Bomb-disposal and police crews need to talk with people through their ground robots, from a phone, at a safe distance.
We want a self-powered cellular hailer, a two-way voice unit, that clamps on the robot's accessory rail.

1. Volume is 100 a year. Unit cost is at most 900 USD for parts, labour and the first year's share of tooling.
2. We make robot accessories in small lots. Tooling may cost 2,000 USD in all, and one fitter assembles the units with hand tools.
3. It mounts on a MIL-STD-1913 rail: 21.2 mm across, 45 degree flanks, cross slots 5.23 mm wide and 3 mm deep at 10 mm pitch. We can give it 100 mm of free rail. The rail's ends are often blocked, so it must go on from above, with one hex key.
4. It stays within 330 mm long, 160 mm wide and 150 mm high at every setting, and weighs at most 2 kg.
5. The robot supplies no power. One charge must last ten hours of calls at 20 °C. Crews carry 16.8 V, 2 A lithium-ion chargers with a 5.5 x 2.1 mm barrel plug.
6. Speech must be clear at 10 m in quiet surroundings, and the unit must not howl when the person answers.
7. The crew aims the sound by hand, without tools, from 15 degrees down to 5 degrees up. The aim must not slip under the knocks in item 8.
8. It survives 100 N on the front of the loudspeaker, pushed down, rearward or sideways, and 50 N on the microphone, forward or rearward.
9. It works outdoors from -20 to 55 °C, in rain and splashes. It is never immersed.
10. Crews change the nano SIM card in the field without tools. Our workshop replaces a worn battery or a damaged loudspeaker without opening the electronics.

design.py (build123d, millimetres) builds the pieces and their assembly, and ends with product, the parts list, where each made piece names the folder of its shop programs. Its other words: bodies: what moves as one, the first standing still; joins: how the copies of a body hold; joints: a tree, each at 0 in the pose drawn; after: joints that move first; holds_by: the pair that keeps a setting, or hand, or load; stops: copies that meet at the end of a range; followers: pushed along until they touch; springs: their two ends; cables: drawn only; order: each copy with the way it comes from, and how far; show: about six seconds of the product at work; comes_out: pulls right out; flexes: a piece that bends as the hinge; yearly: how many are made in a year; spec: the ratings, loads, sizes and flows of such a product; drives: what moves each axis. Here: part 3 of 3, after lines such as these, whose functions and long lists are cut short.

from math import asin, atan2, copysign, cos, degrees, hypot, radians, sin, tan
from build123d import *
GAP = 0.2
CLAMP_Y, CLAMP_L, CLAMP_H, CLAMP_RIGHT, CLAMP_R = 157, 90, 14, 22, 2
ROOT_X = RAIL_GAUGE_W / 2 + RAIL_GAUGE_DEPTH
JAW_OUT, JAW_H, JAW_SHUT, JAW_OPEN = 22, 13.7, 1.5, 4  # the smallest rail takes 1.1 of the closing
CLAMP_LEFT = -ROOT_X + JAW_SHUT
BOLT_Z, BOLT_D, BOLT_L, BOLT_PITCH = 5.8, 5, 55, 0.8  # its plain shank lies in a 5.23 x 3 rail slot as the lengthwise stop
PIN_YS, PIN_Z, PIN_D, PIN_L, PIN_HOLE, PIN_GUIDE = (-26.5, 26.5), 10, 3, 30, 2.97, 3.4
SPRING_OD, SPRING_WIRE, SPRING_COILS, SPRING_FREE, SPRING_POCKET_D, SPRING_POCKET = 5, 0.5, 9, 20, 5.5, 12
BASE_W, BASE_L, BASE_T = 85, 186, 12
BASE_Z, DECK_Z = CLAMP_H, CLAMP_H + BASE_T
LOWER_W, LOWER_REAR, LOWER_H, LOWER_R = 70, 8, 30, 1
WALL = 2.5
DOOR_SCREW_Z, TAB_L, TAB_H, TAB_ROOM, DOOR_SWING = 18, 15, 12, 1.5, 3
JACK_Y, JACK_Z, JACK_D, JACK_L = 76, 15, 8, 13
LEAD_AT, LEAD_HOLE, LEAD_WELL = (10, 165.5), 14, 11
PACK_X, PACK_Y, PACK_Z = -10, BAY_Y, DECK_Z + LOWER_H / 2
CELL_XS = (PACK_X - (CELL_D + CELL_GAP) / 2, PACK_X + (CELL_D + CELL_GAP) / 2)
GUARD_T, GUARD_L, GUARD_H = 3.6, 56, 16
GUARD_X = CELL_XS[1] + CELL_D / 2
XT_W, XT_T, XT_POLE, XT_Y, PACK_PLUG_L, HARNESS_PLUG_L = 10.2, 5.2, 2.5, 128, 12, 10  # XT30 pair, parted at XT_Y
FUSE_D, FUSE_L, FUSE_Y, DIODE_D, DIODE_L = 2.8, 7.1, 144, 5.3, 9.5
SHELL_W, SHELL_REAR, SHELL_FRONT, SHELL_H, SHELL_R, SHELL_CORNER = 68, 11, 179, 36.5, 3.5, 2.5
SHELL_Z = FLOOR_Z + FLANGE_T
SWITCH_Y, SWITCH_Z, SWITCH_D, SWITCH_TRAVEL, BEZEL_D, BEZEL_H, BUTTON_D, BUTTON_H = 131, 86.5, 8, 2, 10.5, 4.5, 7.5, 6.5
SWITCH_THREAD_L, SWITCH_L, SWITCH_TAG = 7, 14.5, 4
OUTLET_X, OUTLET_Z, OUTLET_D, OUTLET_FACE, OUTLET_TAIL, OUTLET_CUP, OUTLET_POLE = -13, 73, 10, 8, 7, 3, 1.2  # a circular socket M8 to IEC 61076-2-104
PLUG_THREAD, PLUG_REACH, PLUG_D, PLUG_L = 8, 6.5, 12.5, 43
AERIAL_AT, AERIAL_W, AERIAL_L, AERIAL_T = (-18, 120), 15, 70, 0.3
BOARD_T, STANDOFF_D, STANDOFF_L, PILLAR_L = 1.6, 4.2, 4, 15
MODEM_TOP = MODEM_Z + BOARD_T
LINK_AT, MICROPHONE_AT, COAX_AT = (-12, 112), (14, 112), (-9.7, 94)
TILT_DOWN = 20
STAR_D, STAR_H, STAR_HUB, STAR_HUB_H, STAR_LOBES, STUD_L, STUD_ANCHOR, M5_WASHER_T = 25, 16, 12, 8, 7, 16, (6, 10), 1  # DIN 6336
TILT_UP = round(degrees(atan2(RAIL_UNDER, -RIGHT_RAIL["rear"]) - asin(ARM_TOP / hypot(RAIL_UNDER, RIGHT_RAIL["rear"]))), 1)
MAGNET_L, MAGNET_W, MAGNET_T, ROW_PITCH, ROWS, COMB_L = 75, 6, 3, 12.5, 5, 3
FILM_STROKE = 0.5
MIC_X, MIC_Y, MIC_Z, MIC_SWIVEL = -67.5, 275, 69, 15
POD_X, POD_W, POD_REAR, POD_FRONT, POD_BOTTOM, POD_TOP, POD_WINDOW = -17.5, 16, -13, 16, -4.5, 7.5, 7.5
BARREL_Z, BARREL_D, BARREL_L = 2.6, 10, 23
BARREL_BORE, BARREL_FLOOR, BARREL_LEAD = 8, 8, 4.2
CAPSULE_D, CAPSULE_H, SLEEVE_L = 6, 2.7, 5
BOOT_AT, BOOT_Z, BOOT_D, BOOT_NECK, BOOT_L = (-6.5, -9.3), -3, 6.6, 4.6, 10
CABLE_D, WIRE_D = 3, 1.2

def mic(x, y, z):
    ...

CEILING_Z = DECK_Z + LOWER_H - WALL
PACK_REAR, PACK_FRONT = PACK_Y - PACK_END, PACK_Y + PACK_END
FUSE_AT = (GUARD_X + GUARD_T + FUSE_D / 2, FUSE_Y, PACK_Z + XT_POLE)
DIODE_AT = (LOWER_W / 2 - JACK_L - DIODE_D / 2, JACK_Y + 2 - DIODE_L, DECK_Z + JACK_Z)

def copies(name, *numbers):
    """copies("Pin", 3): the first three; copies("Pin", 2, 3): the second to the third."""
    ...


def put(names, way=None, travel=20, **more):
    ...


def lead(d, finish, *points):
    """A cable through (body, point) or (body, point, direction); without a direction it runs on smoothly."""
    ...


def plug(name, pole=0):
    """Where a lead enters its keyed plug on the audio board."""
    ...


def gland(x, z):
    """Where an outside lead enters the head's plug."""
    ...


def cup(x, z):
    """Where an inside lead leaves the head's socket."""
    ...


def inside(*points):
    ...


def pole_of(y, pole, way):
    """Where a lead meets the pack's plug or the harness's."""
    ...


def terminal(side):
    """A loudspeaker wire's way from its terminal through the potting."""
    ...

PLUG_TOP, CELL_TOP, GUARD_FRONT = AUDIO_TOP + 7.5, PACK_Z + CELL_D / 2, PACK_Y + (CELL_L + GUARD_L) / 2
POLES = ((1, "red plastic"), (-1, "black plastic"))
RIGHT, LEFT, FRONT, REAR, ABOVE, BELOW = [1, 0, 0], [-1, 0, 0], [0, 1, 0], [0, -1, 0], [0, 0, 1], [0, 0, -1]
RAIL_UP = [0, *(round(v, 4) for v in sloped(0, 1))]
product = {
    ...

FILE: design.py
    # The only drive is the loudspeaker's: 2 m of trace in a mean of 0.29 T gives 0.58 N/A, at 2.3 A lasting and at the 3.6 A peak of the amplifier's limiter.
    # That moves 1 g of film, foil and air by half a millimetre. A steady 2.3 A brings the foil to 170 C in air of 55 C; speech heats it a fifth as much.
    # The panel is open behind, so it gives 80 dB at 1 m at 350 Hz, 88 dB at 1 kHz and 94 dB at 3 kHz: it is for talking across a room or a yard.
    "drives": [{"joint": "voice", "by": ["Magnet-8", "Voice coil-1"], "rated": 1.3, "peak": 2.1, "speed": 1100}],
    "stops": [
        *[{"joint": "tilt", "at": -TILT_DOWN, "between": [cheek, "Upper case-1"]} for cheek in ("Left cheek-1", "Right cheek-1")],
        {"joint": "tilt", "at": TILT_UP, "between": ["Right rail-1", "Upper case-1"]},
        *[{"joint": "swivel", "at": s * MIC_SWIVEL, "between": ["Microphone holder-1", "Rear frame-1"]} for s in (-1, 1)],
        {"joint": "clamp", "at": -360 * JAW_OPEN / BOLT_PITCH, "between": ["Keeper nut-1", "Clamp body-1"]},
        {"joint": "hatch", "at": -GAP, "between": ["Hatch-1", "Upper case-1"]},
    ],
    "followers": [{"joint": "jaw", "between": ["Clamp jaw-1", "Cross bolt-1"], "toward": -1}],
    "springs": [{"copy": f"Jaw spring-{k + 1}", "from": ["jaw", [-ROOT_X, CLAMP_Y + y, PIN_Z]], "to": ["frame", [CLAMP_LEFT + SPRING_POCKET, CLAMP_Y + y, PIN_Z]]}
                for k, y in enumerate(PIN_YS)],
    # Rails: pack 14.4 V (12 to 16.8), 5 A peak -> protection board -> 4 A pack fuse -> XT30 pair -> battery plug -> 3 A fuse -> main switch
    #        -> reverse-polarity diode -> amplifier (2 A mean at full voice) and converter;
    #        converter 3.8 V, 2 A peak -> link -> LTE voice module; from that rail 1.8 V for controller and codec, and a quiet 3 V for the codec's analogue side.
    # Loudspeaker: class D bridge on the audio board -> head's socket and plug -> two brown leads, potted at the panel.
    # Microphone: black screened cable -> the same plug and socket -> bias and 30 dB preamplifier in the codec on the cellular board.
    # Head and microphone are wired to their plug on the bench, and come off with it. Antenna: coaxial lead from the cellular board.
    # The main switch cuts both boards, but not the charging.
    # Charging: a 16.8 V, 2 A charger -> socket -> diode, which keeps the socket dead -> XT30 pair -> pack fuse -> protection board.
    # The leads inside the shell have loops, so that it can be laid aside with their plugs in; those in the bay let the XT30 pair out of the door.
    "cables": [
        lead(CABLE_D, "black rubber", ("microphone", mic(*BOOT_AT, 0), BELOW), ("microphone", mic(*BOOT_AT, BOOT_Z - BOOT_L), BELOW), ("head", (-66, 255, 41)),
             ("head", (-51, 247, 38.5)), ("head", (-37, 241, 43.5)), ("frame", (-18, 235, 59)), *gland(0, -0.8)),
        lead(WIRE_D, "#6b4a48 plastic", *terminal(1), ("head", (-74, 270, 94)), ("head", (-87, 257, 77)), ("head", (-78, 252, 58)), ("head", (-62, 246, 52)),
             ("head", (-37, 241, 52)), ("frame", (-19, 237, 65)), *gland(-0.7, 1.4)),
        lead(WIRE_D, "#55504f plastic", *terminal(-1), ("head", (-73, 271, 52)), ("head", (-74, 258, 48.5)), ("head", (-66, 248, 45.5)), ("head", (-52, 243, 51)),
             ("head", (-37, 241, 55.5)), ("frame", (-18, 238, 67)), *gland(0.7, 1.4)),
        *[lead(WIRE_D, colour, cup(s, 1), *inside(*[(x + 0.7 * s, y, z - 0.7 * s) for x, y, z in ((-12, 157, 80), (-9, 146, 90), (-3, 136, 92), (5, 139, 92), (2, 151, 85))]),
               plug("speaker", s)) for s, colour in POLES],
        lead(2, "black rubber", cup(0, -1), *inside((-18, 156, 72), (-25, 146, 80), (-22, 134, 90), (-8, 128, 92), (6, 129, 90)),
             ("frame", (MICROPHONE_AT[0], MICROPHONE_AT[1] + 7, MODEM_TOP + 2.5), REAR)),
        *[lead(0.6, colour, ("microphone", mic(POD_X, POD_FRONT - BARREL_L + BARREL_FLOOR + SLEEVE_L - CAPSULE_H, BARREL_Z + 0.5 * s), REAR),
               ("microphone", mic(POD_X, BOOT_AT[1] + 3, BARREL_Z + 0.5 * s), REAR), ("microphone", mic(POD_X + 3, BOOT_AT[1], BARREL_Z + 0.5 * s), RIGHT),
               ("microphone", mic(BOOT_AT[0] - 2.5, BOOT_AT[1], BARREL_Z + 0.5 * s), RIGHT), ("microphone", mic(BOOT_AT[0] + 0.5 * s, BOOT_AT[1], 0), BELOW)) for s, colour in POLES],
        lead(0.6, "tin", ("frame", (GUARD_X + BOARD_T, GUARD_FRONT - 1.5, FUSE_AT[2]), RIGHT), ("frame", (FUSE_AT[0], FUSE_Y + FUSE_L, FUSE_AT[2]), REAR)),
        lead(0.6, "tin", ("frame", FUSE_AT, REAR), pole_of(XT_Y + PACK_PLUG_L, 1, REAR)),
        lead(1.6, "black plastic", ("frame", (GUARD_X + BOARD_T, GUARD_FRONT - 1.5, PACK_Z - XT_POLE), RIGHT), pole_of(XT_Y + PACK_PLUG_L, -1, REAR)),
        *[lead(1.6, colour, pole_of(XT_Y - HARNESS_PLUG_L, s, REAR),
               *inside(*[(x, y, z + s) for x, y, z in ((16.5, 107, 40), (23, 102, 38), (29, 110, 38), (29, 128, 40), (28, 146, 42), (20, 157, 46))]),
               ("frame", (LEAD_AT[0] + s, LEAD_AT[1], CEILING_Z), ABOVE), ("frame", (LEAD_AT[0] + s, LEAD_AT[1], PLUG_TOP), ABOVE),
               ("frame", (LEAD_AT[0] + 1.5 + s, LEAD_AT[1] - 6, PLUG_TOP + 6.5), REAR), plug("battery", s)) for s, colour in POLES],
        *[lead(1.4, "red plastic", ("frame", (SHELL_W / 2 - SWITCH_L - SWITCH_TAG, SWITCH_Y, SWITCH_Z - 2.5 * s), LEFT),
               *inside(*[(x, y, z - s) for x, y, z in ((9.5, 138, 87), (13, 151, 89), (21, 156, 89), (27, 149, 86), (21, 141.5, 83), (9, 141, 80))]), plug("switch", s))
          for s in (1, -1)],
        *[lead(WIRE_D, colour, ("frame", start, REAR),
               *inside(*[(x, y, z + 0.7 * s) for x, y, z in ((20, 58, 48), (20, 42, 49), (25, 35, 49), (29.5, 43, 50), (29.5, 62, 50), (28, 82, 50), (19, 101, 48))]),
               pole_of(XT_Y - HARNESS_PLUG_L, s, FRONT))
          for (s, colour), start in zip(POLES, (DIODE_AT, (LOWER_W / 2 - JACK_L + 2.5, JACK_Y - 3.25, DECK_Z + JACK_Z)))],
        *[lead(WIRE_D, colour, ("frame", (x, y, CELL_TOP), (1, way, 0.5)), ("frame", (GUARD_X - 3, y + way * step, CELL_TOP + 2), RIGHT),
               ("frame", (GUARD_X + 1, y + way * (step + 5), PACK_Z + GUARD_H / 2), (0, way, -1)))
          for x, y, way, step, colour in ((CELL_XS[0], PACK_FRONT, -1, 5, "red plastic"), (CELL_XS[1] - 3, PACK_FRONT, -1, 2, "black plastic"),
                                          (CELL_XS[0], PACK_Y, 1, 4, "yellow plastic"), (CELL_XS[1] - 3, PACK_Y, 1, 1, "blue plastic"))],
        lead(WIRE_D, "white plastic", ("frame", (PACK_X, PACK_REAR, CELL_TOP), (1, 1, 0.5)), ("frame", (GUARD_X - 2, PACK_REAR + 3, CELL_TOP + 2), RIGHT),
             ("frame", (GUARD_X + 5, PACK_REAR + 12, CELL_TOP), FRONT), ("frame", (GUARD_X + 5, PACK_Y, CELL_TOP), FRONT),
             ("frame", (GUARD_X + BOARD_T, PACK_Y + 12, PACK_Z + 6), (-1, 1, 0))),
        lead(2.5, "grey plastic", ("frame", (LINK_AT[0], LINK_AT[1] + 7, MODEM_TOP + 2.5), FRONT), plug("link")),
        lead(1.1, "black plastic", ("frame", (COAX_AT[0], COAX_AT[1] - 1, MODEM_TOP + 1.8), REAR), *inside((-8, 80, 88), (-7, 58, 89), (-16, 48, 90), (-25, 58, 91), (-20, 74, 93)),
             ("frame", (AERIAL_AT[0], AERIAL_AT[1] - AERIAL_L / 2 + 4, SHELL_Z + SHELL_H - WALL - AERIAL_T - 0.6), FRONT)),
    ],
    "order": [
        {"group": "shell", "steps": [
            put("Upper case-1"), put(copies("Case insert", 4), BELOW), put("Tilt insert-1", LEFT), put("Antenna-1", BELOW, 45), put("Hatch gasket-1", ABOVE),
            put("Head socket-1", path=[[0, -OUTLET_FACE - 2, 0], [0, 0, -30]]), put("Head socket nut-1", FRONT, 60),
            put(["Main switch-1", "Switch button-1"], RIGHT, 25), put("Switch nut-1", path=[[-SWITCH_L - SWITCH_TAG, 0, 0], [0, 0, -40]])]},
        {"group": "amplifier", "steps": [
            put("Audio board-1"), put("Amplifier chip-1", ABOVE), put(["Potentiometer-1", "Potentiometer shaft-1"], ABOVE), put("Heat sink-1", ABOVE)]},
        {"group": "bay", "steps": [
            put("Lower case-1"), put(copies("Deck insert", 4), BELOW), put("Door insert-1", LEFT),
            put("Charge socket-1", RIGHT), put("Socket nut-1", LEFT, 70), put("Charge diode-1", LEFT, 60), put(copies("Battery pad", 4), LEFT, 45)]},
        {"group": "bumper", "steps": [put("Front block-1"), put(copies("Deck insert", 5, 6), BELOW)]},
        {"group": "pack", "steps": [
            put("Cell bridge-1"), *[put(f"{name}-{k}", FRONT) for pair in ((1, 2), (3, 4)) for name in ("Cell", "Cell tab") for k in pair],
            put("Protection board-1", RIGHT), put("Pack fuse-1", RIGHT), put("End pad-1", REAR), put("End pad-2", FRONT), put("Pull ribbon-1", in_place="wound"),
            put(["Pack plug-1", "Harness plug-1"], RIGHT)]},  # the harness is drawn out through the door and plugged on before the pack goes in
        {"group": "door", "steps": [put("Battery door-1"), put("Door gasket-1", RIGHT)]},
        {"group": "clamp", "steps": [
            put("Clamp body-1"), put(copies("Guide pin", 2), LEFT, 35), put(copies("Jaw spring", 2), LEFT, 25), put("Clamp jaw-1", LEFT),
            put("Cross bolt-1", LEFT, 65), put("Keeper nut-1", RIGHT)]},
        {"group": "rear half", "steps": [
            put("Stator-1"), put("Magnet carrier-1", FRONT), put(copies("Magnet", ROWS), FRONT), put("Rear frame-1", FRONT), put("Vent cloth-1", FRONT),
            put(copies("Panel dowel", 2), FRONT)]},
        {"group": "front motor", "steps": [put("Stator-2"), put("Magnet carrier-2", REAR), put(copies("Magnet", ROWS + 1, 2 * ROWS), REAR)]},
        {"group": "film", "steps": [put("Diaphragm-1"), put("Voice coil-1", FRONT), put(["Outer lead-1", "Inner lead-1"], REAR)]},
        # The film is bonded while it is stretched on its rack, and trimmed; then the two wires are soldered on the open terminals.
        {"group": "front half", "steps": [put("Front frame-1"), put("Vent cloth-2", FRONT), put("@film", REAR), put("@front motor", FRONT)]},
        {"group": "transducer", "steps": [
            put("@rear half"), put("@front half", FRONT), put(copies("Draw screw", 2), FRONT), put(copies("Terminal potting", 2), in_place="poured")]},
        {"group": "grille", "steps": [put("Speaker grille-1"), put("Lug insert-1", REAR), put("Speaker mesh-1", REAR)]},
        {"group": "head", "steps": [
            put("Rear cover-1"), put(copies("Cover insert", 4), FRONT), put("Rear cloth-1", REAR),
            put(["Left cheek-1", "Right cheek-1"], REAR), put(copies("Cheek screw", 4), FRONT),
            put("Damping felt-1", FRONT), put("@transducer", FRONT), put("@grille", FRONT), put(copies("Panel screw", 4), FRONT, 25)]},
        {"group": "microphone", "steps": [
            put("Microphone holder-1"), put("Microphone barrel-1", FRONT, 30), put("Capsule sleeve-1", FRONT), put("Microphone capsule-1", FRONT),
            put("Windscreen-1", FRONT), put("Cable boot-1", BELOW), put("Cable tie-1", in_place="tied")]},
        {"group": "volume knob", "steps": [put("Volume knob-1"), put("Knob O-ring-1", FRONT)]},
        put("Tray-1"), put(copies("Standoff", 6), BELOW), put("Tray grommet-1", ABOVE), put(["Rim gasket-1", "Vent patch-1", "Thermal pad-1"], ABOVE, 25),
        put("@amplifier", ABOVE, 25),
        put(copies("Pillar", 4), ABOVE, 25), put(copies("Board screw", 2), ABOVE, 25), put("Cellular board-1", ABOVE), put(copies("Board screw", 3, 6), ABOVE),
        # The bay's lead is passed up through the grommet, and all the leads are plugged, before the shell goes down.
        put("@shell", ABOVE, 45), put("Cross band-1", in_place="opened"), put("@bay", BELOW), put(copies("Case screw", 4), BELOW, 45),

        put("Base-1", BELOW), put("@bumper", FRONT, 30), put(copies("Deck screw", 6), BELOW), put("@clamp", BELOW), put(copies("Clamp screw", 4), BELOW, 25),
        put("@pack", LEFT, 60),
        put("@door", turn={"at": [-LOWER_W / 2, BASE_L + GAP, DECK_Z], "axis": ABOVE, "angle": -DOOR_SWING},
            path=[[round(-(TAB_L + 1) * tan(radians(DOOR_SWING)), 2), -TAB_L - 1, 0], [-25, 0, 0]]),
        put(["Door screw-1", "Lock screw-1"], LEFT, 25), put("Socket cap-1", RIGHT),
        put("@head", FRONT, 50), put("Pivot nut-1", RIGHT, 10), put("Pivot nut-2", LEFT, 10),
        *[put(f"{name}-{k}", way) for name in ("Pivot sleeve", "Pivot washer", "Pivot screw") for k, way in ((1, LEFT), (2, RIGHT))],
        put("Tilt washer-1", LEFT, 10), put(["Tilt knob-1", "Tilt stud-1"], path=[[-STUD_L - 1, 0, 0], [0, 0, 60]]),
        put(["Left rail-1", "Right rail-1"], RAIL_UP), put(copies("Rail screw", 4), RAIL_UP),
        put("@microphone", REAR, 35), put("Swivel screw-1", REAR), put("Head plug-1", path=[[0, PLUG_REACH + 2, 0], [0, 0, 50]]),
        put("@volume knob", REAR), put("Hatch-1", RIGHT, 40),
    ],
    "show": [
        {"move": {"hatch": 26, "clamp": -1080}, "seconds": 1},
        {"move": {"hatch": 0, "clamp": 0}, "seconds": 1},
        {"move": {"power": SWITCH_TRAVEL, "volume": -120, "lock": 180}, "seconds": 0.5},
        {"move": {"power": 0, "volume": 80, "tilt": -TILT_DOWN + 1, "swivel": MIC_SWIVEL - 1}, "seconds": 1.3},
        {"move": {"tilt": TILT_UP - 1, "swivel": 1 - MIC_SWIVEL}, "seconds": 1.4},
        {"move": {"tilt": 0, "swivel": 0, "volume": 0}, "seconds": 0.8},
        {"move": {"lock": 0}, "seconds": 0.4},
        *[{"move": {"voice": share * FILM_STROKE}, "seconds": 0.15} for share in (1, -1, 0.6, -0.6, 0)],
    ],
    "spec": {"size": [291, 143, 124], "grams": 1600,
             "volts": 14.4, "watts": 4.5, "run_hours": 10,  # the mean draw in a call; a steady tone at full voice takes 27 W
             "use": "ground robot, outdoor", "celsius": [-20, 55],
             "loads": [*[{"on": "Speaker grille-1", "newtons": 100, "way": way} for way in (BELOW, REAR, LEFT)],
                       *[{"on": "Microphone holder-1", "newtons": 50, "way": way} for way in (FRONT, REAR)]]},
}
